Hand-over after the visit to a small orthotics firm. They want a battery-powered walking exoskeleton, with its two forearm crutches, for adults paralysed below the waist. Each set is ordered for one client and later refitted for the next, by a technician with hand tools. They expect 50 a year.

**Wearers**
- Up to 100 kg, with sound arms.
- Hip to knee joint 390 to 450 mm, knee to ankle joint 430 to 490 mm, hips 360 to 400 mm wide.
- Own shoes, up to 110 mm wide.
- Crutch grips 820 to 920 mm above the floor.

**Use**
- Indoors on level floors: stand up, walk slowly, sit down.
- Hips and knees must bend to 90°.
- At seat-off the trunk leans 40° forward, and the wearer can push up to 250 N on each crutch.
- In a step the knee bends 60° and straightens again within 2 s.
- The wearer gives commands without letting go of the crutches.

**Limits**
- 19.4 kg with battery and crutches.
- 720 mm across at the widest setting, crutches aside, for the clinic's doors.
- 25.2 V supply, 120 W on average, 2 h per charge. The battery comes out, and also charges in place. Nothing may move while the charger is plugged in.

**Safety**
- A helper walking alongside must be able to stop it.
- After a stop or any loss of power the knees must hold and nothing may drop suddenly, whatever the software does.
- It goes for type test to IEC 60601-1 and IEC 80601-2-78.

**Money**
- Parts and labour under €20,000 a set, tooling under €10,000 in all.

We have mills, lathes, sheet metal, welding, plastic printing and a sewing bench. Outside we can call on moulders, foundries, forges, composite and spring makers, platers, heat treaters and board assemblers.

---

**Getting out of the chair**

The hardest moment is seat-off. I take 67.8 kg of trunk, head and arms at 0.30 m from the hip axis, and 10.4 kg of machine at 0.22 m. At 40° of lean that is (67.8 × 0.30 + 10.4 × 0.22) × 9.81 × sin 40° = 143 N m, or 71 N m at each hip. Crutches behind the wearer don't relieve the hips, and load them further once the push passes behind the hip axis, but they do relieve the knees. I estimate 190 N on each crutch at 100 kg, which has to be tried with wearers.

Speed comes from the step. A smooth 60° bend in one second peaks at 60 × π/2 = 94°/s.

So hips and knees are driven. A driven ankle would push off better, but it adds two drives at the end of the leg, where they cost most in swing, and the mass limit is already tight. The ankle gets a spring that lifts the toe with 1.6 N m, and an adjustable stop.

The motor is a frameless ring, 75 mm across, that gives 0.4 N m all day and 0.78 N m at peak, up to 2,800 rpm. With 70% efficiency in a size 20 strain wave gear, 120 to 1 gives 66 N m and fails at the hip. 160 to 1 gives 87 N m at 2,800/160 = 17.5 rpm, or 105°/s, which meets both needs at 25.2 V while the crutches push close to the hip axis. The gear bears 92 N m at peak and 40 N m continuously, so I rate each joint at 84 and 40 N m. One gear set and one motor serve all four joints, which helps the price.

**Room beside the hips**

Hips 400 mm wide inside 720 mm leave 160 mm a side. I considered a motor beside the joint with a belt, which is thinner but adds a stage and a tensioner. Motor and gear on one hollow shaft take 106 mm at the knee, from the thigh link's inner face to the outermost trim, so the belt isn't needed.

Each output turns in one crossed roller bearing, 40 × 65 × 10. With the wearer on one foot, the sole's middle lies 94 mm inside the hip bearing: 981 N × 0.094 m = 92 N m of tilt. The bearing stands 10.6 kN × 0.026 m = 276 N m. A shim at each ring is chosen at assembly, so that the screws nip the ring before their faces meet. A 9 mm rod brings the output's angle through the hollow shaft to the drive board, and three Hall sensors read the rotor.

The housings are turned from 7075 and scalloped between their screws. A hardened 6 mm pin limits each joint 2° past its range, after a rubber buffer. At 84 N m and 38 mm radius it carries 2.2 kN, or 78 MPa of shear.

**A leg that changes wearer**

Links cut to one wearer's measure would save the overlap, but the firm couldn't refit them. Each thigh and shank is therefore a slide: a 12 mm tongue between the 3 mm rails of the upper link, held by two M6 screws and a clamp plate. The slot's ends stop the travel, at 385 to 455 mm for the thigh and 420 to 500 mm for the shank.

Carbon would be lighter, but its moulds compete for the €10,000. I mill the links from 7075 plate in two set-ups, with pockets down to a 1.5 mm floor, and hard anodise the sliding ones. Ribs and rails make each leg a channel.

At the pelvis, two bars slide in a milled beam for width, and two 16 mm rods a side slide for depth. The rods stand 42 mm apart, so 84 N m becomes 2.0 kN in each. They are pressed into the hip block and held by 5 mm spring pins rated at 17.5 kN.

The hips' reaction reaches the chest belt 308 mm above the axis: 2 × 84 / 0.308 = 545 N. Two 11 mm ribs in the back shell take it to a box-section spine.

Three cuffs hold each leg. Each has a 6 mm rolled 7075 hoop that takes 250 N at a pad. At the thigh that is 250 N × 98 mm over 203 mm³ beside the clamp slots, about 120 MPa. A thin shell, a liner and foam pads fit the hoop to the leg, and a lacing dial closes it.

**The foot**

The foot plate is 5 mm 7075 with an upright keel along its outer edge, which takes the push at the toe to the ankle bracket. In stance the shank leans with a hardened anvil on the head of an M8 bolt, set to suit the wearer. With 500 N at the front edge the bolt sees 500 × 134 / 44.5 = 1.5 kN. With wearer and machine on one foot it sees about 3.5 kN. The heel cup is 122 mm wide inside.

**Covers, cloth and crutches**

The covers, shells, backpack, clips and other plastic pieces make 43 shapes in PA12. Moulds for them would far exceed the tooling limit, so all are printed from nylon powder. That also allows snap slits and screw bosses without regard to draft. Straps, liners and thin pads are cut flat; the firm fitting pads are milled from foam.

The crutches are 6061 tube with nine holes for a snap button, which sets the grip from 790 to 950 mm. Three radio keys sit in the left grip.

**When the power goes**

A spring-applied brake of 0.6 N m on each knee's motor shaft holds 0.6 × 160 = 96 N m at the joint, so the gear's 92 N m is the limit. Brakes at the hips would add 129 g each and more width. There I short the windings instead, so the hips sink slowly against the motor's own drag. The transistors that do this are fed by a capacitor which the turning motor itself can charge, so they need neither battery nor software. The stop button on the backpack's right side opens the same supply that holds the brakes off. A link in the charger's plug does so too.

The pack holds 25.2 V × 13.5 Ah = 340 Wh. It rides on the back, on two screws, with a catch that keeps it once they are out.

An eight-wire loom runs to each hip board and a second one on to the knee. A five-wire loom goes down to the force sensor in the sole. All cross the joints in outside loops held by clips, which leaves the hollow shafts to the sensing rods.

**Putting it together**

Each drive is built from its output bearing upward; the rotor goes in as one unit with its gear plug. Drives join links, legs join the pelvis, then come backpack body, back shell, main board, battery, covers and cuffs. Each leg loom is laid once both its ends are in place. For service the drive board comes off, and the brake at a knee. Then six M3 screws free the motor housing with its stator, and the gear's screws lie bare.

Motors, gears, bearings, seals, brakes, cells, dials and buckles are bought.

**Against the brief**

The model that follows has neither the wider hip range nor the lighter build asked for here. Its release waits for the firm's answer on mass, for hips that bend further and for proof of them and of the knees at seat-off.

- Mass: missed. My tally is 22.3 kg against 19.4, to be confirmed on the scales. Adjustable slides and full-size gears at all four joints are what I paid for with it. I see no cheap way to lose 2.9 kg. Links cut to one wearer would end the refitting and still not do it: the shortest leg has 152 mm of overlap at the thigh and 128 mm at the shank, which even as solid 74 × 12 mm tongues weigh 1.4 kg for both legs. So I ask the firm: will 22.3 kg do? If not, drives and frame must be designed anew.
- Width: met, 641 mm over the knees at the widest setting.
- Leg lengths, hip width (348 to 428 mm between the links), shoes and grip height: met.
- Strength at 100 kg, and at 250 N on each crutch: not shown as a whole; links, foot plates and crutch grips have to be worked out.
- Bending to 90°: met, 100° at hip and knee.
- Step speed: met. At 25.2 V the joint gives 105°/s against the smooth bend's 94, but with the pack nearly empty, at 21 V, only 105 × 21 / 25.2 = 88°/s. So the controller ramps for 0.2 s at each end of the bend and holds its speed between, which needs 60 / 0.8 = 75°/s; how that feels in walking is to be tested. In quicker steps too it flattens the peak.
- Standing up: the hips miss the lean. On level thighs 40° needs 90 + 40 = 130° of bend and they stop at 100°, so their range must grow before release. At 130° the thigh link itself would run into the waist wing, and the thigh cuff with it, so wings, waist strap and cuffs have to be laid out anew. The hip's torque is met, 84 N m against 71, only while the push on the crutches, up to 250 N each, passes less than 13 / 250 = 0.052 m behind the hip axis. So the tips must be planted beside the hips, to be tested with wearers; if they can't rise that way, the hips need a stronger motor and gear, which cost mass. On level 450 mm thighs, trunk and machine alone put (67.8 × 0.257 + 10.4 × 0.309) × 9.81 / 2 = 101 N m on each knee, above its 84, so the arms must help; their share is to be tested.
- Supply: 25.2 V met. Two hours to be tested; 340 Wh gives 2.8 h if the average of 120 W holds.
- Removable battery and charging in place: met; undoing two screws and bending the catch frees it, and a 5 A socket takes the charger's 3 A.
- Commands from the crutches: the keys are in the grip; whether every thumb reaches them without letting go is to be tested.
- Helper's stop, slow hips and no motion on charge: provided for, to be tested.
- Holding knees: braked, but not shown for a stop at seat-off, where 92 N m can't hold those 101 without the arms. The push left on the crutches must be worked out, or gear and brake must grow.
- Both standards: to be tested.
- Cost: not costed; parts and labour must be summed against €20,000, and tooling against €10,000, before release. Shared motors and gears, printed plastics and milled links serve it.

Two weak spots remain. I estimate that 100 N sideways at a free foot bends the leg by about 29 mm. The side load of a step has to be measured, and if the feet can touch, the links need taller ribs. And the pelvic slides wedge if pushed at the hip, so the technician must support the leg and push at the corner block.

design.py (build123d, millimetres) builds the pieces and their assembly, and ends with product, the parts list, where each made piece names the folder of its shop programs. Its other words: bodies: what moves as one, the first standing still; joins: how the copies of a body hold; cables: drawn only; order: each copy with the way it comes from, and how far; show: about six seconds of the product at work; stands: false if it is held, hung or bolted down; slings: cloth or cord fast to two bodies; yearly: how many are made in a year; spec: the ratings, loads, sizes and flows of such a product; balances: it walks, flies, swims or balances; harnesses: wires and cables with their ends, holds and runs, cut to length; tolerances: datums, sizes and fits that matter, by piece. Part 1 of 5:

FILE: design.py
"""Lower limb walking exoskeleton with driven hips and knees, sprung ankles and two forearm crutches."""

import cmath
from collections import defaultdict, namedtuple
from functools import cache
from math import acos, asin, atan2, cos, degrees, hypot, pi, radians, sin, tan

from build123d import *


# Trunk pieces: X runs backward and Z up from the middle of the hip axis.
# Leg pieces: Z runs outward along the joint's axis, X along the link; left pieces are drawn, right ones mirrored.

# ---- Skeleton and stride
HIP_HEIGHT, THIGH, SHANK, ANKLE_HEIGHT = 875, 415, 490, 78
HIP_HALF = 210  # middle of the robot to the hip bearing
LEAN = 16
THIGH_SWING = {"left": 18, "right": -42}  # backward from plumb
HEEL_LIFT = {"left": 7, "right": 0}
HAND = {"left": 1, "right": -1}
HIP_RANGE, KNEE_RANGE, ANKLE_RANGE = (-20, 100), (0, 100), (-15, 40)  # flexion
WIDTH_TRAVEL, DEPTH_TRAVEL = (-20, 20), (-45, 5)
FIT, PILOT, BOND, PRESS, PLAY = 0.03, 0.01, 0.05, 0.04, 0.1  # on the diameter or width: spigots, the gear's pilots, glue, press fits, slides
LEAD_IN = 0.4
PITCH = {2: 0.4, 3: 0.5, 4: 0.7, 5: 0.8, 6: 1, 8: 1.25, 10: 1.5}
CLEAR = {2: 2.4, 3: 3.4, 4: 4.5, 5: 5.5, 6: 6.6}
TAPPING_PILOT, RIVET_HOLE, CLOTH_HOLE = 2.3, 4.2, 4  # cloth is cut snug on a rivet's shank

# ---- Joint drive, from the crossed roller bearing's inner side at z = 0
HOUSING_D, HOUSING_BASE, HOUSING_NECK_D, FLANGE_T = 88, 11, 68, 5
HOUSING_WAIST_D, HOUSING_WAIST = 59, (14, 23)  # round the gear's cup
HOUSING_HAUNCH = 13  # backs the shoulder that clamps the output bearing
# reliefs milled between the screws of a flange: radius of their floor, cutter, half angle
Scallop = namedtuple("Scallop", "floor cutter half")
BASE_SCALLOP, FLANGE_SCALLOP = Scallop(37, 16, 6), Scallop(39.3, 12, 17)
MOTOR_D, MOTOR_PILOT, MOTOR_FOOT, MOTOR_TOP = 78, 73, 26, 52  # the motor housing comes off with its stator, and bares the gear's screws
MOTOR_SPIGOT = 3
EYE_LOW, EYE_TOP, LINK_TOP = -6, -1, 6  # the fixed link
OUTPUT_LOW, OUTPUT_FACE = -16, -7  # the driven link
ROLLER_BORE, ROLLER_D, ROLLER_W, ROLLER_PITCH = 40, 65, 10, 52
SHIM_T, NIP, OUTER_SHIM_BORE = 0.2, 0.03, 52  # each ring's shim, 0.1 to 0.4 thick, is chosen so that the screws nip the ring before their faces meet
SEAL_BORE, SEAL_D, SEAL_W = 50, 58, 4
HUB_PILOT, HUB_BORE, RETAINER_D, RETAINER_T = 16, 11, 48, 2
GEAR_D, GEAR_PITCH_D, GEAR_TOP, GEAR_BORE = 70, 50.8, 26, 23  # strain wave sets of size 20
Gear = namedtuple("Gear", "ratio seat width")
GEARS = dict.fromkeys(("Hip", "Knee"), Gear(160, 33.3, 7.5))  # one cup set for all four drives; it bears 92 N m
LIFT = {joint: round(gear.seat + gear.width - GEAR_TOP, 1) for joint, gear in GEARS.items()}  # of the motor, whose heights count with the gear's top at GEAR_TOP
CUP_SEAT, CUP_BOSS_D, CUP_BOSS_T, CUP_ROOM = 12, 32, 3, 54
PARTITION_T, SHAFT_FLAT = 2, 0.8
BALL_BORE, BALL_D, BALL_W, BALL_SEATS = 25, 32, 4, (27, 47)  # bearing 6705; the lower one takes the wave generator's thrust both ways
PARTITION_TOP, SPIRAL_GROOVE, SPIRAL_RING = 33, (32.9, 0.8), (2, 0.64)  # diameter and width of the groove; width and thickness of its retaining ring
JOURNAL = BALL_BORE + 0.01  # k6
STATOR_D, STATOR_BORE, STACK, STATOR_SEAT, COIL_H, SLOTS = 75, 48, 9, 36, 4, 18
ROTOR_BORE, ROTOR_SEAT, ROTOR_L, AIR_GAP, POLES = 37, 35, 11, 0.5, 14
SHAFT_BORE, SHAFT_MOUTH, SHAFT_SHOULDER, SHAFT_TOP, ROTOR_LAND = 18.5, 14, 27, 57, 5
ROD_SEAL_D, ROD_SEAL_W = 19, 4  # shuts the hollow rotor against the gear's grease
OIL_TRAP = (22, (28.5, 51))  # a recess in the bore behind that seal: diameter and span
WAVE_ROOM, WAVE_FREE = 1.5, 3  # the wave washer's fitted and free height
END_COVER_TOP, LEAD_NOTCH, NOTCH_FLOOR = 54, 9, 43
COVER_RELIEF = (28, 32, 14)  # radius, half angle and width of the pockets under the end cover
BRAKE_D, BRAKE_H, BRAKE_EAR, BRAKE_BORE = 56, 10.5, 6.5, 24
RING_D, RING_BORE, RING_T = 22, 16, 2  # encoder magnet on the rotor, with as many poles as the motor; brake disc, end cover and bearing pass over it
ROD_D, ROD_FOOT, ROD_PRESS, MAGNET_D, MAGNET_T = 9, 6, 0.03, 6, 3  # sensing rod and its magnet
RISE = {"Hip": 0, "Knee": 10}  # the brake lifts the knee's board
SPACER_H, BOARD_T, DRIVE_BOARD_R, DRIVE_BOARD_REACH = 5, 1.6, 38, 70
SOCKETS = {"J1": (63, -21), "J2": (63, 21), "J3": (61, 0), "J4": (58, 33.4), "J5": (58.6, -33.2)}  # bus, bus, motor, brake, sole
BOARD_EARS, EAR_W, CLINCH_HOLE = [(53.5, -14), (53.5, 14)], 10, 4.2  # the end cover holds the board beside its sockets
# bolt circles: diameter, count, first angle
EYE_BOLTS, GEAR_BOLTS, COVER_BOLTS = (76, 8, 22.5), (62, 12, 0), (81.5, 6, 30)
CUP_BOLTS, OUTPUT_BOLTS, BOARD_BOLTS, BRAKE_BOLTS = (24, 8, 0), (32, 8, 22.5), (65, 3, 60), (49, 3, 60)
CUP_DOWELS, CUP_DOWEL_FLOOR = (27, 4, 22.5), 5  # spring pins, slots in the line of the load; each takes 610 N of the brake's torque beside the screws' grip
SPRING_PIN_WALL, SPRING_PIN_CHAMFER, SPRING_PIN_SLOT = 0.6, 0.6, 0.36
STOP_R, STOP_D, STOP_L, STOP_PAD_D, STOP_PAD_T, STOP_POCKET = 38, 6, 20, 7, 3, 7.5
STOP_OVER, STOP_PAD_PROUD = 2, 1  # the pin meets metal so many degrees past each end of the range, and its buffer so many mm sooner
HIP_CLOCK, KNEE_STOP = 90 - sum(HIP_RANGE) / 2, sum(KNEE_RANGE) / 2  # the hip drive on its link; the knee's stop pin

# ---- Links with their length slides
LINK_W, TONGUE_W, RAIL_W, RAIL_TOP, RAIL_FROM, FLOOR = 89, 74, 3, 14, 97, 1.5
RIB_TOP, CROSS_RIB = 17, 6  # ribs on the tongues and the rails make each leg a channel, stiff sideways
POCKET_Y, WIDE_POCKET_Y, POCKET_R, SLOT_W = (7, 34), (6, 35), 7, 6.6
EYE_RELIEF = (29, 100, 7)  # radius, half angle and width of the pocket behind the output hub
SIDE_RELIEF = (33.5, 16, 65, 23)  # radius and width of the pockets beside the hub; their angles from the link's middle and from the buffers
CLAMP_PITCH, CLAMP_PLATE = 32, (50, 18, 5)
# length, travel, first clamp screw, end of the upper link, seats of the cuffs, cross ribs, range of its joint, seam between the covers
Limb = namedtuple("Limb", "length travel clamp end cuffs ribs span seam")
LIMBS = {"thigh": Limb(THIGH, (-30, 40), 247, 320, (136, 184, 279, 301), (184, 284), HIP_RANGE, 240),
         "shank": Limb(SHANK, (-70, 10), 318, 362, (128, 176), (176, 318), KNEE_RANGE, 286)}
UPPER_BOSSES = [(74, -16), (74, 16), (132, -30), (132, 30)]
KNEE_BOSSES, ANKLE_BOSSES = [(90, -29), (90, 29)], [(x, y) for x in (58, 114) for y in (-29, 29)]
# cable clips: x, y, direction of the cable
UPPER_CLIP, KNEE_CLIP, KNEE_OUTLET, ANKLE_CLIP = (90, 36, 90), (104, 19, 0), (60, -33, -90), (48, -28, 90)
HIP_IN_CLIP, HIP_OUT_CLIP = (104, 56, 180), (72, 12, -48)
BUS_D, SOLE_D, CLIP_H, CLIP_L, CLIP_TAB, OUTLET_H = 6.8, 3.4, 6, 8, 10, 40
TAB_T, OUTLET_TAB_T = 3, 7

# ---- Ankle and foot
ANKLE_PIN_D, BUSH_D, BUSH_L, BUSH_FLANGE, ANKLE_EYE_R = 16, 18, 12, 24, 22
ANKLE_BOSS_D, PIN_HEAD, PIN_BORE, PIN_END, ANKLE_WASHER = 28, (20, 1.5), 9, RIB_TOP + 1.3, (22, 2)
SPRING_ARM, SPRING_ANCHOR, SPRING_Z, SPRING_D, POST_D = 28, (104, -23), 21, 14, 6
SPRING_WIRE, SPRING_COILS, SPRING_FREE = 2.5, 22, 77  # free length inside the hooks; lifts the level foot's toe with 1.6 N m
FOOT_POST_D, POST_SLOT, FOOT_POST_NECK, POST_NECK = 10, 10.6, 6.8, 3.8  # the post on the foot also limits the toe's drop
ANVIL_ARM, ANVIL_D, ANVIL_SHANK, ANVIL_BORE = 46, 16, 14, 8  # the shank leans on it in stance, with 3.5 kN on one leg
ANVIL_GROOVE, ANKLE_BUFFER = (12, 2.5), (17.5, 2)  # diameter and width; the rubber ring meets the bolt first
# the bolt whose head limits the shank's forward lean to suit the wearer, 10 to 40 degrees; drawn screwed in
BOLT_SLANT, BOLT_ARM, BOLT_BOSS, BOLT_L, BOLT_HEAD, BOLT_FLATS, LOCK_NUT_T = 32, 44.5, (20, 32), 40, 5.3, 13, 4
BOLT_NOTCH = (-9.5, 3.2)  # height and radius of the corner under its head
BRACKET_T, BRACKET_BASE, BRACKET_SCREWS, BRACKET_DOWELS, BRACKET_SCREW_Z = 14, (-42, 42), (-35, -9, 35), (-22, 22), 22
KEEL_T, KEEL_TOP, KEEL_ROOT = 6, 34, 2  # the foot plate's outer rib, and its fillet
KEEL_NOSE, KEEL_TAIL = (-124, -71.5, 11), 68  # x, y and height of its front end; x of its rear end
TREAD_T, SENSOR_T, PLATE_T = 3, 1, 5
SOLE_WINDOW = [(-90, 42, 14), (-90, 4, 24), (-42, -38, 30), (-6, -38, 24), (26, -2, 24), (26, 42, 14)]
SOLE_CELLS, CELL_D = [(-112, -24), (-112, 24), (48, -20), (48, 20)], 28
SOLE_FILM = [(-128, -40, 16), (-96, -40, 16), (-96, 47, 8), (32, 47, 8), (32, -36, 16), (51, -36, 3), (51, -76, 3), (67, -76, 3), (67, 55, 36),
             (-128, 55, 20)]  # lies in a recess under the plate
FOOT_W, HEEL, BALL_OF_FOOT, CUP_WALL, CUP_FLANGE = 128, 82, 134, 3, 2.5
HEEL_CUP = [(-128, 0, 0), (90, 0, 0), (90, 58, 0), (80, 72, 3), (71, 74, 2), (68, 91, 5), (-14, 56, 120), (-120, 68, 18)]  # side view, above the plate
HEEL_WINDOWS = [[(22, 10, 3), (70, 10, 3), (70, 34, 3)], [(-86, 8, 3), (14, 8, 3), (-42, 28, 8)]]
HEEL_SCREWS = [(x, y) for x in (-96, 20) for y in (-52, 52)]
INSTEP_FOOT, INSTEP_SLOPE, INSTEP_RISE, INSTEP_W, FLAP_L = (-94, 36), 44, 104, 76, 42
INSTEP_HOLES = [(12, -20), (12, 20), (29, 0)]  # from each end and across; the dial covers one hole of the flap
DIAL_D, DIAL_H, DIAL_SOCKET, FOOT_DIAL = 32, 11, 14, (14, 23)  # the foot's dial: along and across its flap
HOOK, HOOK_NECK, TAKE_UP, INSTEP_GAP = (26, 24, 1.5), 11, 45, 24  # a dial's lace is laid round the hook on its strap and draws it in so far
PLUG_HOOD, HOOD_SCREW = (20, 14, 40), 14

# ---- Leg covers: outlines are corners x, y, radius; roofs are x, z, radius
WALL, COVER_WALL, COVER_RIM, COVER_EDGE, BOSS_D = 2, 1.5, -5.5, 14, 8
HIP_SLANT, HIP_COVER_R, HIP_COVER_TOP, KNEE_COVER_R, KNEE_COVER_TOP = 42, 49, 83, 50, 90  # both tops clear their drive's board
HIP_HEAD = [(119, 41, 40), (109, 142, 16), (20, 144, 20), (18, 84, 25)]
HIP_ROOF = [(-70, HIP_COVER_TOP, 0), (92, HIP_COVER_TOP, 150), (200, HIP_COVER_TOP - 24, 0)]
HIP_LINK_HEAD = [(113, 43, 25), (105, 136, 10), (24, 136, 12), (24, 81, 25)]
HIP_DOT, HIP_BOSSES = (46, 103), [(92, 34), (36, 78)]
HIP_SLIT = (102, 130, 66, 67.5)  # in the cover's rear edge, under the rods
UPPER_COVER_W, LOWER_COVER_W, UPPER_EDGE = 94, 88, 17
UPPER_NOSE = (47, 64, 24)  # where the front and the rear edge begin; their corner radius
SLEEVE_TOP = {"thigh": 48, "shank": 32}  # the lower cover, where it slides in the upper
KNEE_RAMP, ANKLE_NOSE, COVER_LAP, KEY_SLOT = (84, 132), 32, 8, 11
OVALS = {"Hip": (-9, 47, 48), "Knee": (-6, 42, 52)}  # first centre, second centre, width
OVAL_T, OVAL_SINK, OVAL_RING_D, OVAL_RING_W = 1.6, 0.6, 36, 2.5

# ---- Pelvis
PELVIS_Z, ROD_PITCH, ROD_Z = 100, 42, 18
DEPTH_ROD_D, DEPTH_COLLAR_D, WASHER_D, WASHER_T = 16, 18, 18, 1.6
DEPTH_BORE, DEPTH_BORE_L = 10, 78
ROD_PIN_X = 63.5  # a spring pin through the hip block and each rod, its slot in the line of the rod
ROD_PIN_D, ROD_PIN_L, ROD_PIN_WALL, ROD_PIN_CHAMFER, ROD_PIN_SLOT = 5, 24, 1, 1, 0.6  # ISO 8752
HIP_BLOCK, BLOCK_H, HIP_BLOCK_T = (56, 104), 66, 24
BLOCK_RELIEF = (18, 15)  # width, and distance from the middle: each rod is held at the block's two ends
BLOCK_DOWELS, BAR_DOWELS = [(63, 0), (97, 0)], [(-35, -14), (-35, 14)]
BLOCK_SCREWS = [(x, y) for x, _ in BLOCK_DOWELS for y in (-7.5, 7.5)]
CORNER, CORNER_OUT, CORNER_IN, CORNER_LEG = (188, 230), 12, -20, (-54, -16)
CORNER_SCREWS, SET_SCREW_X = [(y, z) for y in (-46, -24) for z in (-11, 11)], 201
CORNER_RELIEF = (207.5, 220.5)  # between the two lugs that guide each rod
CORNER_BORE, CORNER_FOOT, CORNER_THROAT = 20, 18, (217, -35)  # hollow between the rods; thickness at the width bar; ends of the slope between them
BEAM_X, BEAM_L, BEAM_H, BEAM_FLOOR = 246, 250, 60, 8
BAR_W, BAR_T, BAR_FROM, BAR_PIN, GIB_L, GIB_W, GIB_T = 40, 10, 24, 88, 110, 28, 8
GIB_WINDOW = (25, 41, 16)  # centres and width
BEAM_T, CAP_T, CAP_BOSS, CAP_WINDOW = BEAM_FLOOR + BAR_T + PLAY, 6, (36, 50, 16.4), (64, 104)  # the cap closes the bars' channel
BEAM_WAIST = (38, 88, 3)  # from, to and depth, between the cap's screws
CAP_SCREWS = [(x, y) for x in (-118, -96, -30, 30, 96, 118) for y in (-25, 25)]
PELVIS_COVER, PELVIS_COVER_SCREWS = (296, -44, 49, 69), [(-112, 0), (112, 0)]  # width, bottom, top, depth
KNOB_D, KNOB = 64, (80, 107)
POST, POST_R, POST_SPAN = (30, 50, 2.5), 3, (70, 466)  # spine tube
HEAD_HOLE = 11  # each screw passes through one wall of the spine and clamps the other
POST_HOLES = {"sides": (17, range(150, 440, 26)), "faces": (25, (318, 380, 416))}  # diameter and heights
POST_SCREWS = [(y, z) for y in (-16, 16) for z in (-14, 14)]
SHELL_BOLTS = [(y, z) for y in (-13, 13) for z in (270, 346, 450)]
BELT_RIBS, BELT_RIB_T = (269, 347), 11  # they take the chest belt's 550 N to the spine
PEDESTAL_WINDOW = (180, 202, -18, 18, 3)  # down through the back shell's pedestals, between the ribs and the inserts
STEM_Z, STEM_D, STEM, PAD_FLANGE, PAD_SCREWS = 34, 16, (150, 280), 9, [(-11, -19), (11, -19)]
SACRAL_PAD, SACRAL_X = (170, 76), 140
STEM_TUBE = (25.4 * 5 / 8, 2)  # 5/8 inch

# ---- Backpack: sections are z, front, back, half width, front radius, back radius
PACK_FOOT = [(222, 184, 252, 112, 10, 24), (240, 178, 299, 125, 12, 40)]
PACK_CROWN = [(425, 178, 299, 125, 12, 40), (460, 178, 295, 124, 12, 40), (495, 178, 286, 120, 12, 40),
              (524, 179, 270, 111, 12, 38), (547, 181, 246, 94, 12, 32), (561, 186, 218, 68, 10, 18)]
PACK_WALL, PACK_SEAM, PACK_BROW = 2, 243, (548, 521)
AIR_SLOT = [(252, 404, 1.8), (256, 404, 1.8), (258, 494, 6), (267, 503, 1.5), (264.5, 506, 1.5), (254, 496, 10)]
PACK_TAB = [(192, 559.5, 0), (212, 559.5, 0), (209, 565, 3), (195, 565, 3)]
PACK_RIM = [(191, 426, 0), (192.5, 426, 0), (192.5, 528, 10), (230, 516, 0), (230.5, 517.5, 0), (191, 530, 11.5)]  # the groove that sets off the side panels
LID_PANEL, LID_PANEL_SINK = [(249, 380, 0), (279, 380, 0), (271, 509, 9), (251, 509, 9)], 1
HOOD = [(192, 420, 2), (190, 409, 2), (318, 357, 0), (332, 326, 5), (374, 322, 0), (362, 352, 14), (290, 385, 40)]
SHELF = [(190, 317, 2), (190, 301, 2), (276, 247, 30), (371, 211, 6), (374, 244, 0)]
BATTERY_X, BATTERY_HALF, BATTERY_TOP, BATTERY_H, BATTERY_FALL = (299, 373), 126, 364, 90, 0.4
CELLS, CELLS_Z = (66, 216, 56), 305
LID_SCREWS = [(y, z) for y in (-76, 76) for z in (300, 490)]
BODY_SCREWS = [(y, z) for y in (-88, 88) for z in (262, 385)]
MAIN_BOARD, MAIN_BOARD_AT, MAIN_HOLES = (140, 100), (254, 420), [(x, y) for x in (-65, 65) for y in (-45, 45)] + [(-32, -45), (32, -45)]
MAIN_SOCKETS = {"J1": (0, -41), "J2": (-46, -41), "J3": (46, -41), "J4": (63, 14), "J5": (63, -8), "J6": (-21, -41)}  # battery, legs, stop, power, charger
BUTTON_X, STOP_BUTTON_Z, POWER_BUTTON_Z, BUTTON_DEEP, TAB_L, TAB_PITCH = 214, 450, 338, 26, 6, 8  # on the right side
BUTTON_GUARD = (27, 22, 7)  # a collar keeps knocks off the power button
PACK_CLIP, PELVIS_CLIP = (46, 246), 108
CRADLE_SCREWS, BATTERY_SCREWS = {"hood": 372, "shelf": 256}, [(355, -70), (355, 70)]
CATCH_ROOT, CATCH_W, CATCH_T, CATCH_BARB, CATCH_FLOOR, CATCH_BEND = 320, 30, 3, 3, 234, 4  # keeps the battery once its screws are out

# ---- Charge socket, GX12
CHARGE_Z = 266  # under the buttons
CIRCULAR_GX_RING = 3  # pins on the circle
CIRCULAR_GX_MID = 0  # pins in the middle, 0 or 1
CIRCULAR_GX_PC = 5.4  # pins' circle
CIRCULAR_GX_PIND = 1  # pin diameter
CIRCULAR_GX_THREAD = 12  # thread, pitch 1 mm
CIRCULAR_GX_FRONT = 9.5  # from the panel's back to the front end
CIRCULAR_GX_FLANGE = 15  # flange diameter
CIRCULAR_GX_FT = 2  # flange thickness
CIRCULAR_GX_REAR = 12  # diameter behind the flange
CIRCULAR_GX_BACK = 6.5  # from the panel's back to the insert's end
CIRCULAR_GX_CUP = 3.5  # length of the solder cups
CIRCULAR_GX_L = 19.5  # length overall
CIRCULAR_GX_INSIDE = 9.6  # bore for the plug
CIRCULAR_GX_NUT = 14  # nut across flats
CIRCULAR_GX_NUTT = 2  # nut thickness

# ---- Harness and cuffs
BACK = [(162, 160, 0), (162, 400, 300), (122, 562, 0)]
BACK_W, SHELL_T, PAD_T, WEB_T, WEB_W = 230, 3, 10, 2, 25
CHEST_FRONT, CHEST_HALF, CHEST_Z, CHEST_W, BELT_T = -225, 170, 308, 64, 3
BUCKLE_T, CHEST_BAR, CHEST_TAIL = 9, 30, 90  # each half of the chest belt doubles back round a ladder bar, and is pulled tight by its tail
STRAP_BAR, STRAP_TAIL, ADJUSTER_T = 20, 100, 5  # the waist, underarm and shoulder straps are set in the same way
SHOULDER, SHOULDER_DROP = [(31, 645, 110), (-142, 637, 110)], 180
SHOULDER_TAKE_UP = 90  # from the ladder lock on each shoulder strap down to the underarm strap
SHOULDER_Y, SHOULDER_W = 62, 50
UNDERARM_START, UNDERARM_SLOPE = (112, 328), 27
LUMBAR_Z, LUMBAR_W, LUMBAR_FRONT, LUMBAR_HALF = 176, 28, -22, 166
LUMBAR_RIVETS = (-80, 0, 80)
WING = [(54, 84, 6), (54, 140, 6), (-45, 166, 200), (-140, 198, 40), (-172, 160, 24), (-135, 106, 40), (-62, 108, 80), (-5, 66, 14)]
WING_T, WING_BEND, WING_SCREWS = 4, (-120, 420, 13), [(33, 94), (33, 124)]  # bend: place, radius, angle
WING_PANEL = [(12, 90, 8), (12, 136, 8), (-150, 182, 20), (-150, 126, 20)]
WING_BOSS, WING_CREASE = (44, -130, 156), [(4, 112, 1.2), (4, 115, 1.2), (-112, 152, 1.2), (-112, 149, 1.2)]
WAIST_START, WAIST_HALF, WAIST_SLOPE, WAIST_REACH, WAIST_W = (-140, 158), 187, 9, 106, 20
# from the link to the front and to the rear, width, height of the shell, how far it wraps past the rear, place of the dial,
# thickness of its fitting pads, how far its corners are tucked in from the link, so that the dial passes the waist wing in sitting,
# and the width of its hoop beside the link
Cuff = namedtuple("Cuff", "front rear width height wrap dial pad tuck hoop")
CUFFS = {"Thigh": Cuff(152, 130, 178, 70, 70, 92, 38, 28, 35), "Knee": Cuff(114, 104, 156, 58, 110, 74, 34, 0, 29),
         "Shin": Cuff(80, 102, 140, 54, 46, 34, 42, 0, 27)}
CUFF_SET = {"left": {"Thigh": (0, -16), "Knee": (2, -7), "Shin": (0, -19)},  # seat on the link, tilt
            "right": {"Thigh": (1, 14), "Knee": (3, 25), "Shin": (1, -4)}}
HOOP_T, HOOP_TIP, LINER_T, GUARD = 6, 16, 5, (110, 168)  # each hoop takes 250 N from the middle of a pad to the link, forward or backward
HOOP_BOSS, HOOP_RIVETS = (47, 40), (3, 25)  # width and half length round the slots; the rivets' distances from a pad's middle
CUFF_R, CUFF_T, TUCK_RUN, PAD_HALF, DIAL_SEAT, STRAP_WASHER = 64, 2, 104, 38, (30, 52.5, 2), (12, 1)
SEAT_RIVETS, RIVET_HEAD = (-20, 20), 2.4  # a dial's seat bridges the hoop and is riveted to the shell above and below it
CUFF_PITCH, CUFF_TILT, CUFF_ACCESS = 22, 26, 35  # two screws in arc slots clamp each cuff's tilt

# ---- Crutches: Z runs up the shaft from the tip, the grip points to -X
CRUTCH_TIP = {"left": (-700, -480), "right": (57, 500)}
CRUTCH_LINE = {"left": (270, 180, 835), "right": (-22, -150, 875)}
GRIP_Z, GRIP_L, GRIP_D, SLEEVE_D, SLEEVE, BOLT_FLAT = 890, 140, 34, 38, (-72, 20), 18.5
GRIP_HEEL, CRUTCH_RING = (20, 25), (33, 5, 586, 44)  # the boss behind the grip; the rings' diameter and width, and their places on the shaft and past the bend
GRIP_GUSSET, GRIP_SOLID = [(-12, 0, 0), (-12, -46, 0), (-26, -22, 20), (-56, -10, 0)], 70  # the grip is solid so far from the tube
UPPER_TUBE, LOWER_TUBE = (28, 1.2), (25, 1.2)
UPPER_FROM, LOWER_SPAN, CRUTCH_KINK, CRUTCH_BEND, CRUTCH_BEND_R, FOREARM = 405, (36, 700), 935, 21, 120, 175
INDEX_HOLES, INDEX_AT, SNAP_D, CUFF_DROOP = range(600, 761, 20), 660, 6, 34
POD, POD_DEEP, POD_SCREWS, REMOTE_BOARD, REMOTE_SEAT, KEY_X, KEYS = (40, 60), 22, [(0, -22), (0, 22)], (32, 52), 15, 4, (-11, 0, 11)
KEY_TONGUE, KEY_BEND, SWITCH_H = (-13, 8.2, 4), 4.5, 3.1  # root, tip and half width; degrees, enough for the widest gap; with a gap of 0.6
KEY_H, KEY_GUARD = 1.5, (-16, 12, -18.5, 18.5, 4)

# ---- Screws: standard, diameter, length; socket caps are class 12.9
SCREWS = {
    "Cup screw, thread lock": ("ISO4762", 4, 12), "Gear screw, thread lock": ("ISO4762", 3, 16),
    "Eye screw, thread lock": ("ISO10642", 4, 12), "Output screw, thread lock": ("ISO4762", 5, 12),
    "Knee gear screw, thread lock": ("ISO4762", 3, 16), "Motor screw": ("ISO4762", 3, 35),
    "Drive screw": ("ISO4762", 3, 10), "Hip board screw": ("ISO7380", 3, 10), "Knee board screw": ("ISO7380", 3, 20),
    "Clamp screw": ("ISO7380", 6, 25), "Ankle screw, thread lock": ("ISO7380", 6, 12), "Short frame screw": ("ISO4762", 6, 10),
    "Cuff screw, thread lock": ("ISO7380", 6, 14), "Block screw": ("ISO4762", 5, 35), "Frame screw": ("ISO4762", 5, 16),
    "Spine bolt": ("ISO4762", 5, 12), "Wing screw, thread lock": ("ISO7380", 5, 12), "Rod set screw": ("ISO4026", 8, 12),
    "Keel screw, thread lock": ("ISO7380", 6, 20), "Heel screw, thread lock": ("ISO7380", 3, 6), "Battery screw": ("ISO4762", 4, 16), "Bar screw": ("ISO4762", 6, 20),
    "Cover screw": ("TAPPING", 2.9, 13), "Short cover screw": ("TAPPING", 2.9, 9.5), "Crutch bolt": ("ISO7380", 5, 45),
}
RIVETS = {"Strap rivet": STRAP_WASHER[1] + WEB_T + CUFF_T, "Shell rivet": 2 * SHELL_T, "Hoop rivet": HOOP_T + CUFF_T,
          "Dial seat rivet": DIAL_SEAT[2] + HOOP_T + CUFF_T, "Belt rivet": STRAP_WASHER[1] + BELT_T + SHELL_T}  # grip
DOWELS = {"Stop pin": (STOP_D, STOP_L), "Cup dowel": (3, 10), "Frame dowel": (5, 16)}


# ================================================================ Sketch helpers

Leg = namedtuple("Leg", "start heading length bend")  # a straight or an arc; points are complex numbers, bend is 1 / radius
Strip = namedtuple("Strip", "track offset thickness width corner holes", defaults=(0, ()))  # lies to the left of its track; holes are (distance, height, diameter)


def track(corners, closed=False):
    """Straights and arcs through corners (x, y, radius)."""
    points, arcs = [complex(x, y) for x, y, _ in corners], []
    for i, (p, (_, _, r)) in enumerate(zip(points, corners)):
        if not r:
            arcs.append((p, p, None))
            continue
        come, go = p - points[i - 1], points[(i + 1) % len(points)] - p
        come, go = come / abs(come), go / abs(go)
        turn = cmath.phase(go / come)
        reach = r * tan(abs(turn) / 2)
        arcs.append((p - come * reach, p + go * reach, Leg(p - come * reach, come, r * abs(turn), turn / abs(turn) / r)))
    legs = []
    for i, (_, end, arc) in enumerate(arcs):
        legs += [arc] if arc else []
        run = arcs[(i + 1) % len(arcs)][0] - end
        if abs(run) > 1e-6 and (closed or i + 1 < len(arcs)):
            legs.append(Leg(end, run / abs(run), abs(run), 0))
    return legs


def on_leg(leg, s, offset=0):
    """The point s along a leg and offset to its left, and the heading there."""
    turn = cmath.exp(1j * leg.bend * s)
    run = (turn - 1) / (1j * leg.bend) if leg.bend else s
    return leg.start + leg.heading * (run + 1j * offset * turn), leg.heading * turn


def stretch(legs, start, end):
    """The part of a track between two distances along it."""
    out = []
    for leg in legs:
        a, b = max(start, 0), min(end, leg.length)
        if b - a > 1e-6:
            out.append(Leg(*on_leg(leg, a), b - a, leg.bend))
        start, end = start - leg.length, end - leg.length
    return out


def length_of(legs):
    return sum(leg.length for leg in legs)


def beside(legs, s, offset=0):
    """A plane on a track, facing to its right."""
    p, u = on_leg(stretch(legs, s, s + 1)[0], 0, offset)
    return Plane((p.real, p.imag, 0), x_dir=(u.real, u.imag, 0), z_dir=(u.imag, -u.real, 0))


def leg_edge(leg, offset=0):
    a, m, b = ((p.real, p.imag) for p, _ in (on_leg(leg, f * leg.length, offset) for f in (0, 0.5, 1)))
    return Edge.make_three_point_arc(a, m, b) if leg.bend else Edge.make_line(a, b)


def outline(corners, inset=0):
    """The face inside corners (x, y, radius), drawn in by inset."""
    points = [complex(x, y) for x, y, _ in corners]
    if sum((a.conjugate() * b).imag for a, b in zip(points, points[1:] + points[:1])) < 0:
        return outline(corners[::-1], inset)
    moved = []
    for i, (p, (_, _, r)) in enumerate(zip(points, corners)):
        come, go = p - points[i - 1], points[(i + 1) % len(points)] - p
        turn = cmath.phase(go / come)
        p += inset * come / abs(come) * (1j - tan(turn / 2))
        moved.append((p.real, p.imag, r and max(r - inset * turn / abs(turn), 0)))
    return Face(Wire([leg_edge(leg) for leg in track(moved, closed=True)]))


def frame(x0, x1, y0, y1, r=0):
    return [(x0, y0, r), (x1, y0, r), (x1, y1, r), (x0, y1, r)]


def oblong(x0, x1, y0, y1, r=0):
    return outline(frame(x0, x1, y0, y1, r))


def centred(length, width, r=0):
    return oblong(-length / 2, length / 2, -width / 2, width / 2, r)


def slot(x0, x1, width):
    return oblong(x0 - width / 2, x1 + width / 2, -width / 2, width / 2, width / 2)


def disc(d, x=0, y=0):
    return Face(Wire.make_circle(d / 2, Plane((x, y, 0))))


def polar(r, angle):
    return r * cos(radians(angle)), r * sin(radians(angle))


def bolt_circle(d, count, first):
    return [polar(d / 2, first + 360 * k / count) for k in range(count)]


def arc_slot(r, middle, half, width):
    with BuildSketch() as sketch:
        SlotArc(Edge.make_three_point_arc(*(polar(r, middle + k * half) for k in (-1, 0, 1))), width)
    return sketch.sketch.face()


def both_sides(corners):
    """An outline that is symmetric about X, from its half."""
    return corners + [(x, -y, r) for x, y, r in corners[::-1]]


def slab(face, low, high, mode=Mode.ADD, plane=Plane.XY):
    extrude(plane.offset(low) * face, amount=high - low, dir=plane.z_dir, mode=mode)


def cut(face, low, high, plane=Plane.XY):
    slab(face, low, high, Mode.SUBTRACT, plane)


def posts(points, d, low, high, plane=Plane.XY, mode=Mode.ADD):
    extrude([plane.offset(low) * disc(d, *p) for p in points], amount=high - low, dir=plane.z_dir, mode=mode)


def holes(points, d, low, high, plane=Plane.XY):
    posts(points, d, low, high, plane, Mode.SUBTRACT)


def blind_threads(points, d, mouth, end, plane=Plane.XY):
    """Tapped from mouth to end; the tap drill goes two pitches further."""
    holes(points, d, mouth, end, plane)
    holes(points, d - PITCH[d], mouth, end + 2 * PITCH[d] * (1 if end > mouth else -1), plane)


def countersinks(points, d, face):
    """For ISO 10642 screws that go in from below."""
    with Locations(*(Location((x, y, face), (180, 0, 0)) for x, y in points)):
        CounterSinkHole(CLEAR[d] / 2, 1.12 * d, counter_sink_angle=90)


def broken(profile):
    """A profile of (diameter, z) as (radius, z); a third number chamfers that corner."""
    points, out = [complex(p[0] / 2, p[1]) for p in profile], []
    for i, (p, given) in enumerate(zip(points, profile)):
        near = (points[i - 1], points[(i + 1) % len(points)])
        out += [p + (q - p) / abs(q - p) * given[2] for q in near] if len(given) > 2 else [p]
    return [(p.real, p.imag) for p in out]


def turned(profile, mode=Mode.ADD):
    revolve(Plane.XZ * Face(Wire.make_polygon(broken(profile))), Axis.Z, mode=mode)


def plain_ring(d, bore, low, high):
    with BuildPart() as ring:
        turned([(bore, low), (d, low), (d, high), (bore, high)])
    return ring.part


def band(strip):
    """A strap, pad or shell wall of even thickness, standing along Z."""
    sides = (strip.offset, strip.offset + strip.thickness)
    rims = [leg_edge(leg, offset) for offset in sides for leg in strip.track]
    ends = [[on_leg(leg, s, offset)[0] for offset in sides] for leg, s in ((strip.track[0], 0), (strip.track[-1], strip.track[-1].length))]
    section = Face(Wire.combine(rims + [Edge.make_line((a.real, a.imag), (b.real, b.imag)) for a, b in ends])[0])
    with BuildPart() as wall:
        slab(section, -strip.width / 2, strip.width / 2)
        if strip.corner:
            fillet([e for e in wall.edges() for a, b in ends if abs(complex(e.center().X, e.center().Y) - (a + b) / 2) < 1e-3], strip.corner)
        for s, z, d in strip.holes:
            holes([(0, z)], d, -strip.thickness - 1, 1, beside(strip.track, s, strip.offset))
    return wall.part


def riveted(*distances, rows=(0,), d=RIVET_HOLE):
    return [(s, z, d) for s in distances for z in rows]


def rivet_seats(strip, lift=0):
    return [beside(strip.track, s, strip.offset).location * Pos(0, z, lift) for s, z, d in strip.holes if d <= RIVET_HOLE]


def rivet_holes(seats, grip):
    """Through the piece under a strap, with a flat for the closing head."""
    for seat in seats:
        holes([(0, 0)], RIVET_HOLE, -grip, 0, Plane(seat))
        holes([(0, 0)], 9, -grip - 14, FIT - grip, Plane(seat))


def sloping(start, slope):
    """A strap's plane: X runs forward and up from start."""
    x, z = polar(1, 180 - slope)
    return Plane((start[0], 0, start[1]), x_dir=(x, 0, z), z_dir=(z, 0, -x)).location


def both_ways(plane):
    """A strap's right half, and the same piece turned over as its left."""
    return [plane, plane * Rot(180, 0, 0)]


def returned(legs, offset=0):
    """The track that runs back beside this one, offset to its left."""
    ends = [(leg, *on_leg(leg, leg.length, offset), 1 - leg.bend * offset) for leg in legs[::-1]]
    return [Leg(p, -u, leg.length * grown, -leg.bend / grown) for leg, p, u, grown in ends]


def doubled_back(legs, offset, tail):
    """The middle line of webbing that goes through a slot at the track's end, round the ladder bar and back as a tail, offset to its left."""
    r, across = 1.5 * WEB_T, 1j * offset
    run = stretch(legs, 0, length_of(legs) - r)
    p, u = on_leg(run[-1], run[-1].length)
    turn = track([((p + u * q).real, (p + u * q).imag, radius) for q, radius in ((0, 0), (r, r), (r + across, r), (across, 0))])
    return run + turn + stretch(returned(run, offset), 0, tail)


def to_buckle(legs, tail):
    return doubled_back(stretch(legs, 0, length_of(legs) / 2 - STRAP_BAR), -BUCKLE_T - WEB_T, tail)


def right(part):
    return mirror(part, Plane.XZ)


SIDE = Plane.XZ  # x, z of the trunk; its normal points to the left
BACKWARD = Plane.YZ  # y, z of the trunk


# ================================================================ Joint drive

def scallop(kind, middle):
    return arc_slot(kind.floor + kind.cutter / 2, middle, kind.half, kind.cutter)


def scallops(kind, middles, low, high):
    for middle in middles:
        cut(scallop(kind, middle), low, high)


def between(bolts, spared=()):
    """The angles midway between the screws of a bolt circle, but for the gaps that hold the spared angles."""
    _, count, first = bolts
    middles = [(first + 360 * (k + 0.5) / count + 180) % 360 - 180 for k in range(count)]
    return [middle for middle in middles if all(abs(middle - angle) > 180 / count for angle in spared)]


def stop_pin_angles(joint):
    return [0] if joint == "Hip" else [-KNEE_STOP, KNEE_STOP]


def housing_blank(joint):
    seat, flange, spigot = GEARS[joint].seat, MOTOR_FOOT + LIFT[joint], MOTOR_PILOT - PILOT
    shoulder, top = ROLLER_W + SHIM_T - NIP, flange + MOTOR_SPIGOT
    with BuildPart() as blank:
        turned([(ROLLER_D, EYE_TOP, LEAD_IN), (HOUSING_D, EYE_TOP, LEAD_IN), (HOUSING_D, HOUSING_BASE), (MOTOR_PILOT, HOUSING_BASE),
                (MOTOR_PILOT, HOUSING_HAUNCH), (HOUSING_NECK_D, HOUSING_HAUNCH),
                (HOUSING_NECK_D, seat - 2), (MOTOR_PILOT, seat - 2), (MOTOR_PILOT, flange - FLANGE_T), (HOUSING_D, flange - FLANGE_T),
                (HOUSING_D, flange, LEAD_IN), (spigot, flange), (spigot, top, LEAD_IN), (GEAR_D, top, LEAD_IN), (GEAR_D, seat),
                (CUP_ROOM, seat), (CUP_ROOM, shoulder), (ROLLER_D, shoulder)])
        add(plain_ring(HOUSING_D, HOUSING_WAIST_D, *HOUSING_WAIST), mode=Mode.SUBTRACT)
    return blank.part


def drive_housing(joint):
    """Holds the output bearing and the gear; one bore centres the circular spline and the rotor's lower bearing."""
    seat, flange = GEARS[joint].seat, MOTOR_FOOT + LIFT[joint]
    with BuildPart() as housing:
        add(housing_blank(joint))
        scallops(BASE_SCALLOP, between(EYE_BOLTS, stop_pin_angles(joint)), EYE_TOP, HOUSING_BASE)
        scallops(FLANGE_SCALLOP, between(COVER_BOLTS), flange - FLANGE_T, flange)
        blind_threads(bolt_circle(*EYE_BOLTS), 4, EYE_TOP, EYE_TOP + 8.5)
        blind_threads(bolt_circle(*GEAR_BOLTS), 3, seat, seat - 7.5)
        holes(bolt_circle(*COVER_BOLTS), 3, flange - FLANGE_T, flange)
        holes([polar(STOP_R, angle) for angle in stop_pin_angles(joint)], STOP_D, EYE_TOP, LINK_TOP + 1)
    return housing.part


def make_drive_housing():
    return drive_housing("Hip")


def make_knee_drive_housing():
    return drive_housing("Knee")


def make_motor_housing():
    flange = MOTOR_TOP - FLANGE_T
    with BuildPart() as housing:
        turned([(MOTOR_PILOT, MOTOR_FOOT, LEAD_IN), (MOTOR_D, MOTOR_FOOT), (MOTOR_D, flange), (HOUSING_D, flange), (HOUSING_D, MOTOR_TOP, LEAD_IN),
                (STATOR_D, MOTOR_TOP, 0.3), (STATOR_D, STATOR_SEAT), (MOTOR_PILOT, STATOR_SEAT)])
        scallops(FLANGE_SCALLOP, between(COVER_BOLTS, [0]), flange, MOTOR_TOP)
        holes(bolt_circle(*COVER_BOLTS), CLEAR[3], flange, MOTOR_TOP)
        cut(oblong(GEAR_D / 2, HOUSING_D, -LEAD_NOTCH / 2, LEAD_NOTCH / 2), NOTCH_FLOOR, MOTOR_TOP)
    return housing.part


def make_output_hub():
    pilot, top = HUB_PILOT - PILOT, CUP_SEAT + CUP_BOSS_T - 0.5
    with BuildPart() as hub:
        turned([(ROD_FOOT, 3), (HUB_BORE, 3), (HUB_BORE, OUTPUT_FACE - 3), (pilot, OUTPUT_FACE - 3, LEAD_IN), (pilot, OUTPUT_FACE), (SEAL_BORE, OUTPUT_FACE, 0.8),
                (SEAL_BORE, NIP - SHIM_T), (ROLLER_BORE, NIP - SHIM_T), (ROLLER_BORE, ROLLER_W, LEAD_IN), (pilot, ROLLER_W), (pilot, top, LEAD_IN),
                (ROD_FOOT, top)])
        blind_threads(bolt_circle(*CUP_BOLTS), 4, ROLLER_W, ROLLER_W - 8.5)
        blind_threads(bolt_circle(*OUTPUT_BOLTS), 5, OUTPUT_FACE, OUTPUT_FACE + 9)
        holes(bolt_circle(*CUP_DOWELS), DOWELS["Cup dowel"][0], CUP_DOWEL_FLOOR, ROLLER_W)
    return hub.part


def make_bearing_retainer():
    with BuildPart() as retainer:
        slab(disc(RETAINER_D), 0, RETAINER_T)
        cut(disc(HUB_PILOT + 0.3), 0, RETAINER_T)
        holes(bolt_circle(*CUP_BOLTS), CLEAR[4], 0, RETAINER_T)
        holes(bolt_circle(*CUP_DOWELS), CLEAR[3], 0, RETAINER_T)
    return retainer.part


def make_partition():
    """Lies on the circular spline, carries the lower rotor bearing and keeps the grease from the motor."""
    low, seat, (groove, width) = GEAR_TOP, BALL_SEATS[0], SPIRAL_GROOVE
    with BuildPart() as partition:
        turned([(BALL_D - 2, low), (GEAR_D - PILOT, low, LEAD_IN), (GEAR_D - PILOT, low + PARTITION_T), (BALL_D + 8, low + PARTITION_T),
                (BALL_D + 8, PARTITION_TOP, LEAD_IN), (BALL_D, PARTITION_TOP, LEAD_IN), (BALL_D, seat), (BALL_D - 2, seat)])
        cut(disc(groove), seat + BALL_W, seat + BALL_W + width)
        holes(bolt_circle(*GEAR_BOLTS), CLEAR[3], low, low + PARTITION_T)
    return partition.part


def make_rotor_spacer():
    """Lies between the wave generator's hub and the lower bearing's inner ring."""
    return plain_ring(SHAFT_SHOULDER, BALL_BORE + PLAY, GEAR_TOP, BALL_SEATS[0])


def end_cover_plan():
    """The flange with its two ears, and the notch for the motor leads between them."""
    with BuildSketch() as plan:
        Circle(HOUSING_D / 2)
        for x, y in BOARD_EARS:
            add(Pos(0, y) * slot(0, x, EAR_W))
        fillet([v for v in plan.vertices() if abs(hypot(v.X, v.Y) - HOUSING_D / 2) < 1e-3 and abs(v.Y) > LEAD_NOTCH / 2], 3.5)
        add([slot(STATOR_D / 2, HOUSING_D, LEAD_NOTCH), *(scallop(FLANGE_SCALLOP, middle) for middle in between(COVER_BOLTS, [0]))], mode=Mode.SUBTRACT)
    return plan.sketch.face()


def end_cover_blank():
    seat, pilot, spring = BALL_SEATS[1], MOTOR_TOP - 2, BALL_SEATS[1] + BALL_W + WAVE_ROOM
    rim = round(2 * hypot(*BOARD_EARS[0]) + EAR_W + 1)
    with BuildPart() as blank:
        turned([(BALL_D, seat, LEAD_IN), (BALL_D + 8, seat, LEAD_IN), (BALL_D + 8, pilot), (STATOR_D - PILOT, pilot, 0.3),
                (STATOR_D - PILOT, MOTOR_TOP), (rim, MOTOR_TOP), (rim, END_COVER_TOP),
                (BALL_D - 4, END_COVER_TOP), (BALL_D - 4, spring), (BALL_D, spring)])
    return blank.part


def make_end_cover():
    low = BALL_SEATS[1]
    with BuildPart() as cover:
        add(end_cover_blank())
        slab(end_cover_plan(), low, END_COVER_TOP, Mode.INTERSECT)
        for middle in between(BOARD_BOLTS, [0]):
            cut(arc_slot(COVER_RELIEF[0], middle, *COVER_RELIEF[1:]), low, MOTOR_TOP)
        holes(bolt_circle(*COVER_BOLTS), CLEAR[3], low, END_COVER_TOP)
        holes(bolt_circle(*BOARD_BOLTS) + bolt_circle(*BRAKE_BOLTS), 3, low, END_COVER_TOP)
        holes(BOARD_EARS, CLINCH_HOLE, low, END_COVER_TOP)
    return cover.part


def shaft_low(joint):
    return GEAR_TOP - GEARS[joint].width + 0.3


def shaft_roof(joint):
    return SHAFT_TOP + RISE[joint] - RING_T - 1.5


def oil_trap():
    d, (low, high) = OIL_TRAP
    return [(SHAFT_BORE, low), (d, low), (d, high), (SHAFT_BORE, high)]


def shaft_flats(joint):
    """Diameter and span of the flats that drive the wave generator and the brake disc."""
    flats = [(GEAR_BORE, shaft_low(joint), GEAR_TOP)]
    return flats + [(BRAKE_BORE, END_COVER_TOP, SHAFT_TOP + RISE[joint] - RING_T)] * (joint == "Knee")

def rotor_shaft(joint):
    low, top, plug, (lower, upper) = shaft_low(joint), SHAFT_TOP + RISE[joint], GEAR_BORE + PRESS, BALL_SEATS
    with BuildPart() as shaft:
        turned([(SHAFT_BORE, low + ROD_SEAL_W), (ROD_SEAL_D, low + ROD_SEAL_W), (ROD_SEAL_D, low, 0.3),
                (plug, low, LEAD_IN), (plug, GEAR_TOP), (JOURNAL, GEAR_TOP, 0.3),
                (JOURNAL, lower + BALL_W), (SHAFT_SHOULDER, lower + BALL_W), (SHAFT_SHOULDER, ROTOR_SEAT - 1.2),
                (ROTOR_BORE + 2, ROTOR_SEAT - 1.2), (ROTOR_BORE + 2, ROTOR_SEAT), (ROTOR_BORE - FIT, ROTOR_SEAT),
                (ROTOR_BORE - FIT, ROTOR_SEAT + ROTOR_LAND, LEAD_IN), (SHAFT_SHOULDER, ROTOR_SEAT + ROTOR_LAND), (SHAFT_SHOULDER, upper), (JOURNAL, upper),
                (JOURNAL, upper + BALL_W + 1, 0.3), (BRAKE_BORE - FIT, upper + BALL_W + 1), (BRAKE_BORE - FIT, top - RING_T, 0.3),
                (RING_BORE - BOND, top - RING_T), (RING_BORE - BOND, top, 0.3), (SHAFT_MOUTH, top),
                (SHAFT_MOUTH, shaft_roof(joint)), (SHAFT_BORE, shaft_roof(joint)), *oil_trap()[::-1]])
        for d, low, high in shaft_flats(joint):
            cut(oblong(d / 2 - SHAFT_FLAT - FIT, d, -d, d), low, high)
    return shaft.part


def make_hip_rotor_shaft():
    return rotor_shaft("Hip")


def make_knee_rotor_shaft():
    return rotor_shaft("Knee")


def sensing_rod(joint):
    """Brings the output's angle through the hollow rotor to the board."""
    shoulder, top = CUP_SEAT + CUP_BOSS_T - 0.5, SHAFT_TOP + LIFT[joint] + RISE[joint]
    with BuildPart() as rod:
        turned([(0, shoulder - 10), (ROD_FOOT + ROD_PRESS, shoulder - 10, LEAD_IN), (ROD_FOOT + ROD_PRESS, shoulder), (ROD_D, shoulder),
                (ROD_D, top - 1, 0.8), (MAGNET_D + 0.1, top - 1), (MAGNET_D + 0.1, top - MAGNET_T), (0, top - MAGNET_T)])
    return rod.part


def make_hip_sensing_rod():
    return sensing_rod("Hip")


def make_knee_sensing_rod():
    return sensing_rod("Knee")


DRIVE_BOARD = both_sides([(-DRIVE_BOARD_R, DRIVE_BOARD_R, DRIVE_BOARD_R), (DRIVE_BOARD_REACH, DRIVE_BOARD_R, 10)])
BOARD_SCREWS = bolt_circle(*BOARD_BOLTS) + BOARD_EARS


def bare_board(face, points):
    with BuildPart() as board:
        slab(face, 0, BOARD_T)
        holes(points, 3.2, 0, BOARD_T)
    return board.part


def make_drive_board():
    return bare_board(outline(DRIVE_BOARD), BOARD_SCREWS)


# ---- bought parts of the drive

def make_roller_bearing_outer_ring():
    gap, mid = ROLLER_PITCH + 0.5, ROLLER_W / 2
    with BuildPart() as ring:
        turned([(gap, 0), (ROLLER_D, 0, 0.5), (ROLLER_D, ROLLER_W, 0.5), (gap, ROLLER_W), (gap, mid + 2.7), (gap + 5.4, mid), (gap, mid - 2.7)])
    return ring.part


def make_roller_bearing_inner_ring():
    gap, mid = ROLLER_PITCH - 0.5, ROLLER_W / 2
    with BuildPart() as ring:
        turned([(ROLLER_BORE, 0, 0.5), (gap, 0), (gap, mid - 2.9), (gap + 5.8, mid), (gap, mid + 2.9), (gap, ROLLER_W), (ROLLER_BORE, ROLLER_W, 0.5)])
    return ring.part


def make_rotor_bearing_outer_ring():
    with BuildPart() as ring:
        turned([(BALL_BORE + 2.7, 0), (BALL_D, 0), (BALL_D, BALL_W), (BALL_BORE + 2.7, BALL_W), (BALL_BORE + 2.7, 3),
                (BALL_BORE + 4.7, BALL_W / 2), (BALL_BORE + 2.7, 1)])
    return ring.part


def make_rotor_bearing_inner_ring():
    with BuildPart() as ring:
        turned([(BALL_BORE, 0), (BALL_BORE + 2.6, 0), (BALL_BORE + 2.6, 1), (BALL_BORE + 4.6, BALL_W / 2), (BALL_BORE + 2.6, 3),
                (BALL_BORE + 2.6, BALL_W), (BALL_BORE, BALL_W)])
    return ring.part


def make_wave_washer():
    return plain_ring(BALL_D - 0.3, BALL_D - 3.5, 0, WAVE_ROOM + 0.2)


def make_spiral_retaining_ring():
    (groove, _), (width, thick) = SPIRAL_GROOVE, SPIRAL_RING
    return plain_ring(groove, groove - 2 * width, 0, thick)


def make_outer_ring_shim():
    return plain_ring(ROLLER_D - 0.2, OUTER_SHIM_BORE + 0.2, 0, SHIM_T)


def make_inner_ring_shim():
    return plain_ring(SEAL_BORE - 0.2, ROLLER_BORE + 0.2, -SHIM_T, 0)


def make_clinch_nut():
    with BuildPart() as nut:
        turned([(3, -0.9), (CLINCH_HOLE, -0.9), (CLINCH_HOLE, 0), (6.3, 0), (6.3, 1.5), (3, 1.5)])
    return nut.part


def make_rod_seal():
    """Its lip faces the gear."""
    with BuildPart() as seal:
        turned([(ROD_D + 1, ROD_SEAL_W), (ROD_SEAL_D, ROD_SEAL_W), (ROD_SEAL_D, 0), (ROD_SEAL_D - 2.5, 0), (ROD_SEAL_D - 2.5, ROD_SEAL_W - 1.2),
                (ROD_D + 3, ROD_SEAL_W - 1.2), (ROD_D + 2, 0.5), (ROD_D, 0.5), (ROD_D, 1.2)])
    return seal.part


def make_output_seal():
    with BuildPart() as seal:
        turned([(SEAL_BORE + 1, 0), (SEAL_D, 0), (SEAL_D, SEAL_W, LEAD_IN), (SEAL_D - 2.5, SEAL_W), (SEAL_D - 2.5, 1.2),
                (SEAL_BORE + 3, 1.2), (SEAL_BORE + 2, SEAL_W - 0.5), (SEAL_BORE, SEAL_W - 0.5), (SEAL_BORE, SEAL_W - 1.2)])
    return seal.part


def make_circular_spline(joint):
    seat, top = GEARS[joint].seat, GEAR_TOP + LIFT[joint]
    with BuildPart() as spline:
        turned([(GEAR_PITCH_D, seat), (GEAR_D - PILOT, seat, LEAD_IN), (GEAR_D - PILOT, top, LEAD_IN), (GEAR_PITCH_D, top)])
        holes(bolt_circle(*GEAR_BOLTS), CLEAR[3], seat, top)
    return spline.part


def make_flexspline(joint):
    d, top, boss = GEAR_PITCH_D - 0.4, GEAR_TOP + LIFT[joint] - 0.4, CUP_SEAT + CUP_BOSS_T
    with BuildPart() as cup:
        turned([(HUB_PILOT, CUP_SEAT), (CUP_BOSS_D, CUP_SEAT), (CUP_BOSS_D, CUP_SEAT + 1), (d, CUP_SEAT + 1, 1.2), (d, top), (d - 1.6, top),
                (d - 1.6, CUP_SEAT + 1.7, 0.8), (CUP_BOSS_D, CUP_SEAT + 1.7), (CUP_BOSS_D, boss), (HUB_PILOT, boss)])
        holes(bolt_circle(*CUP_BOLTS), CLEAR[4], CUP_SEAT, boss)
        holes(bolt_circle(*CUP_DOWELS), DOWELS["Cup dowel"][0], CUP_SEAT, boss)
    return cup.part


def flatted_bore(d):
    return (disc(d) & oblong(-d, d / 2 - SHAFT_FLAT, -d, d)).face()


def make_wave_generator(joint):
    d, low, top = GEAR_PITCH_D - 2.4, shaft_low(joint), GEAR_TOP
    with BuildPart() as plug:
        turned([(0, low), (d, low, LEAD_IN), (d, top - 0.6), (d - 3, top - 0.6), (d - 3, top - 2), (d - 9, top - 2),
                (d - 9, top - 0.6), (SHAFT_SHOULDER + 1, top - 0.6), (SHAFT_SHOULDER + 1, top), (0, top)])
        cut(flatted_bore(GEAR_BORE), low, top)
    return plug.part


def make_motor_stator():
    with BuildPart() as stack:
        turned([(STATOR_BORE, 0), (STATOR_D - BOND, 0), (STATOR_D - BOND, STACK), (STATOR_BORE, STACK)])
        with PolarLocations(STATOR_BORE / 2, SLOTS, 180 / SLOTS):
            Box(4, 1.6, 2 * STACK, mode=Mode.SUBTRACT)  # slot mouths
    return stack.part


def make_motor_windings():
    """The coil ends on one side of the stack."""
    inner, outer = STATOR_BORE / 2 + 1.5, STATOR_D / 2 - 2.5
    coil = outline(both_sides([(inner, 4, 1.5), (outer, 5.6, 2.5)]))
    with BuildPart() as windings:
        extrude([Rot(0, 0, 360 * k / SLOTS) * coil for k in range(SLOTS)], amount=COIL_H, dir=(0, 0, 1))
        turned([(2 * inner + 1, 0), (2 * outer - 1, 0), (2 * outer - 1, 1), (2 * inner + 1, 1)])  # end insulator
    return windings.part


def make_motor_rotor():
    d = STATOR_BORE - 2 * AIR_GAP
    with BuildPart() as rotor:
        turned([(ROTOR_BORE, 0), (d, 0), (d, ROTOR_L), (ROTOR_BORE, ROTOR_L)])
        with PolarLocations(d / 2, POLES):
            Box(5, 0.8, 2 * ROTOR_L, mode=Mode.SUBTRACT)  # between the magnets
    return rotor.part


def make_brake_body():
    with BuildPart() as brake:
        turned([(BRAKE_BORE + 6, 0), (BRAKE_D, 0), (BRAKE_D, BRAKE_H, 0.5), (BRAKE_BORE + 8, BRAKE_H), (BRAKE_BORE + 8, 3.1),
                (BRAKE_D - 12, 3.1), (BRAKE_D - 12, 1.2), (BRAKE_BORE + 6, 1.2)])
        holes(bolt_circle(*BRAKE_BOLTS), CLEAR[3], 0, BRAKE_H)
        holes(bolt_circle(*BRAKE_BOLTS), 8, BRAKE_EAR, BRAKE_H)
    return brake.part


def make_brake_disc():
    with BuildPart() as rotor:
        turned([(0, 1.3), (BRAKE_D - 13, 1.3), (BRAKE_D - 13, 3), (BRAKE_BORE + 5, 3), (BRAKE_BORE + 5, 8), (0, 8)])
        cut(flatted_bore(BRAKE_BORE), 0, BRAKE_H)
    return rotor.part


def make_rotor_encoder_ring():
    return plain_ring(RING_D, RING_BORE, 0, RING_T)


def make_output_encoder_magnet():
    return plain_ring(MAGNET_D, 0, 0, MAGNET_T)


def make_hip_board_spacer():
    return plain_ring(6, 3.2, 0, SPACER_H)


def make_knee_board_spacer():
    return plain_ring(6, 3.2, 0, SPACER_H + RISE["Knee"])


def make_dowel(name):
    d, length = DOWELS[name]
    with BuildPart() as pin:
        turned([(0, 0), (d + 0.01, 0, LEAD_IN), (d + 0.01, length, LEAD_IN), (0, length)])
    return pin.part


def make_cup_dowel():
    d, length = DOWELS["Cup dowel"]
    bore, end = d - 2 * SPRING_PIN_WALL, d - SPRING_PIN_WALL
    with BuildPart() as pin:
        turned([(bore, 0), (end, 0), (d, SPRING_PIN_CHAMFER), (d, length - SPRING_PIN_CHAMFER), (end, length), (bore, length)])
        cut(oblong(-SPRING_PIN_SLOT / 2, SPRING_PIN_SLOT / 2, -d, 0), 0, length)
    return pin.part


def make_stop_buffer():
    return plain_ring(STOP_PAD_D, 0, 0, STOP_PAD_T)


def make_screw(name):
    standard, d, length = SCREWS[name]
    shank = [(0, -length), (d, -length, 0.12 * d)]
    cap, sink = {3: 5.5, 4: 7, 5: 8.5, 6: 10}.get(d), 0.62 * d
    profile, key = {
        "ISO4762": (shank + [(d, 0), (cap, 0), (cap, d, 0.1 * d), (0, d)], 0.8 * d),
        "ISO7380": (shank + [(d, 0), (1.9 * d, 0), (1.9 * d, 0.08 * d), (1.6 * d, 0.3 * d), (0.85 * d, 0.55 * d), (0, 0.55 * d)], 0.62 * d),
        "ISO10642": (shank + [(d, -sink), (2.24 * d, 0), (0, 0)], 0.62 * d),
        "ISO4026": (shank + [(d, 0, 0.1 * d), (0, 0)], 0.5 * d),
        "TAPPING": ([(0, -length), (0.6, -length), (d, 0.8 * d - length), (d, 0), (5.5, 0), (5.5, 1.4), (3.6, 2.4), (0, 2.4)], 2),
    }[standard]
    with BuildPart() as screw:
        turned(profile)
        with BuildSketch(Plane.XY.offset(profile[-1][1])):
            RegularPolygon(key / 2, 6, major_radius=False)
        extrude(amount=-0.45 * d, mode=Mode.SUBTRACT)
    return screw.part


def make_shell_insert():
    return plain_ring(6, 5, -10, 0)


def make_battery_insert():
    return plain_ring(5, 4, -8, 0)


# ================================================================ Links

def clip_screw(clip):
    x, y, way = clip
    dx, dy = polar(CLIP_TAB, way + 90)
    return x + dx, y + dy


def either_hand(points):
    return [(x, hand * y) for x, y in points for hand in (1, -1)]
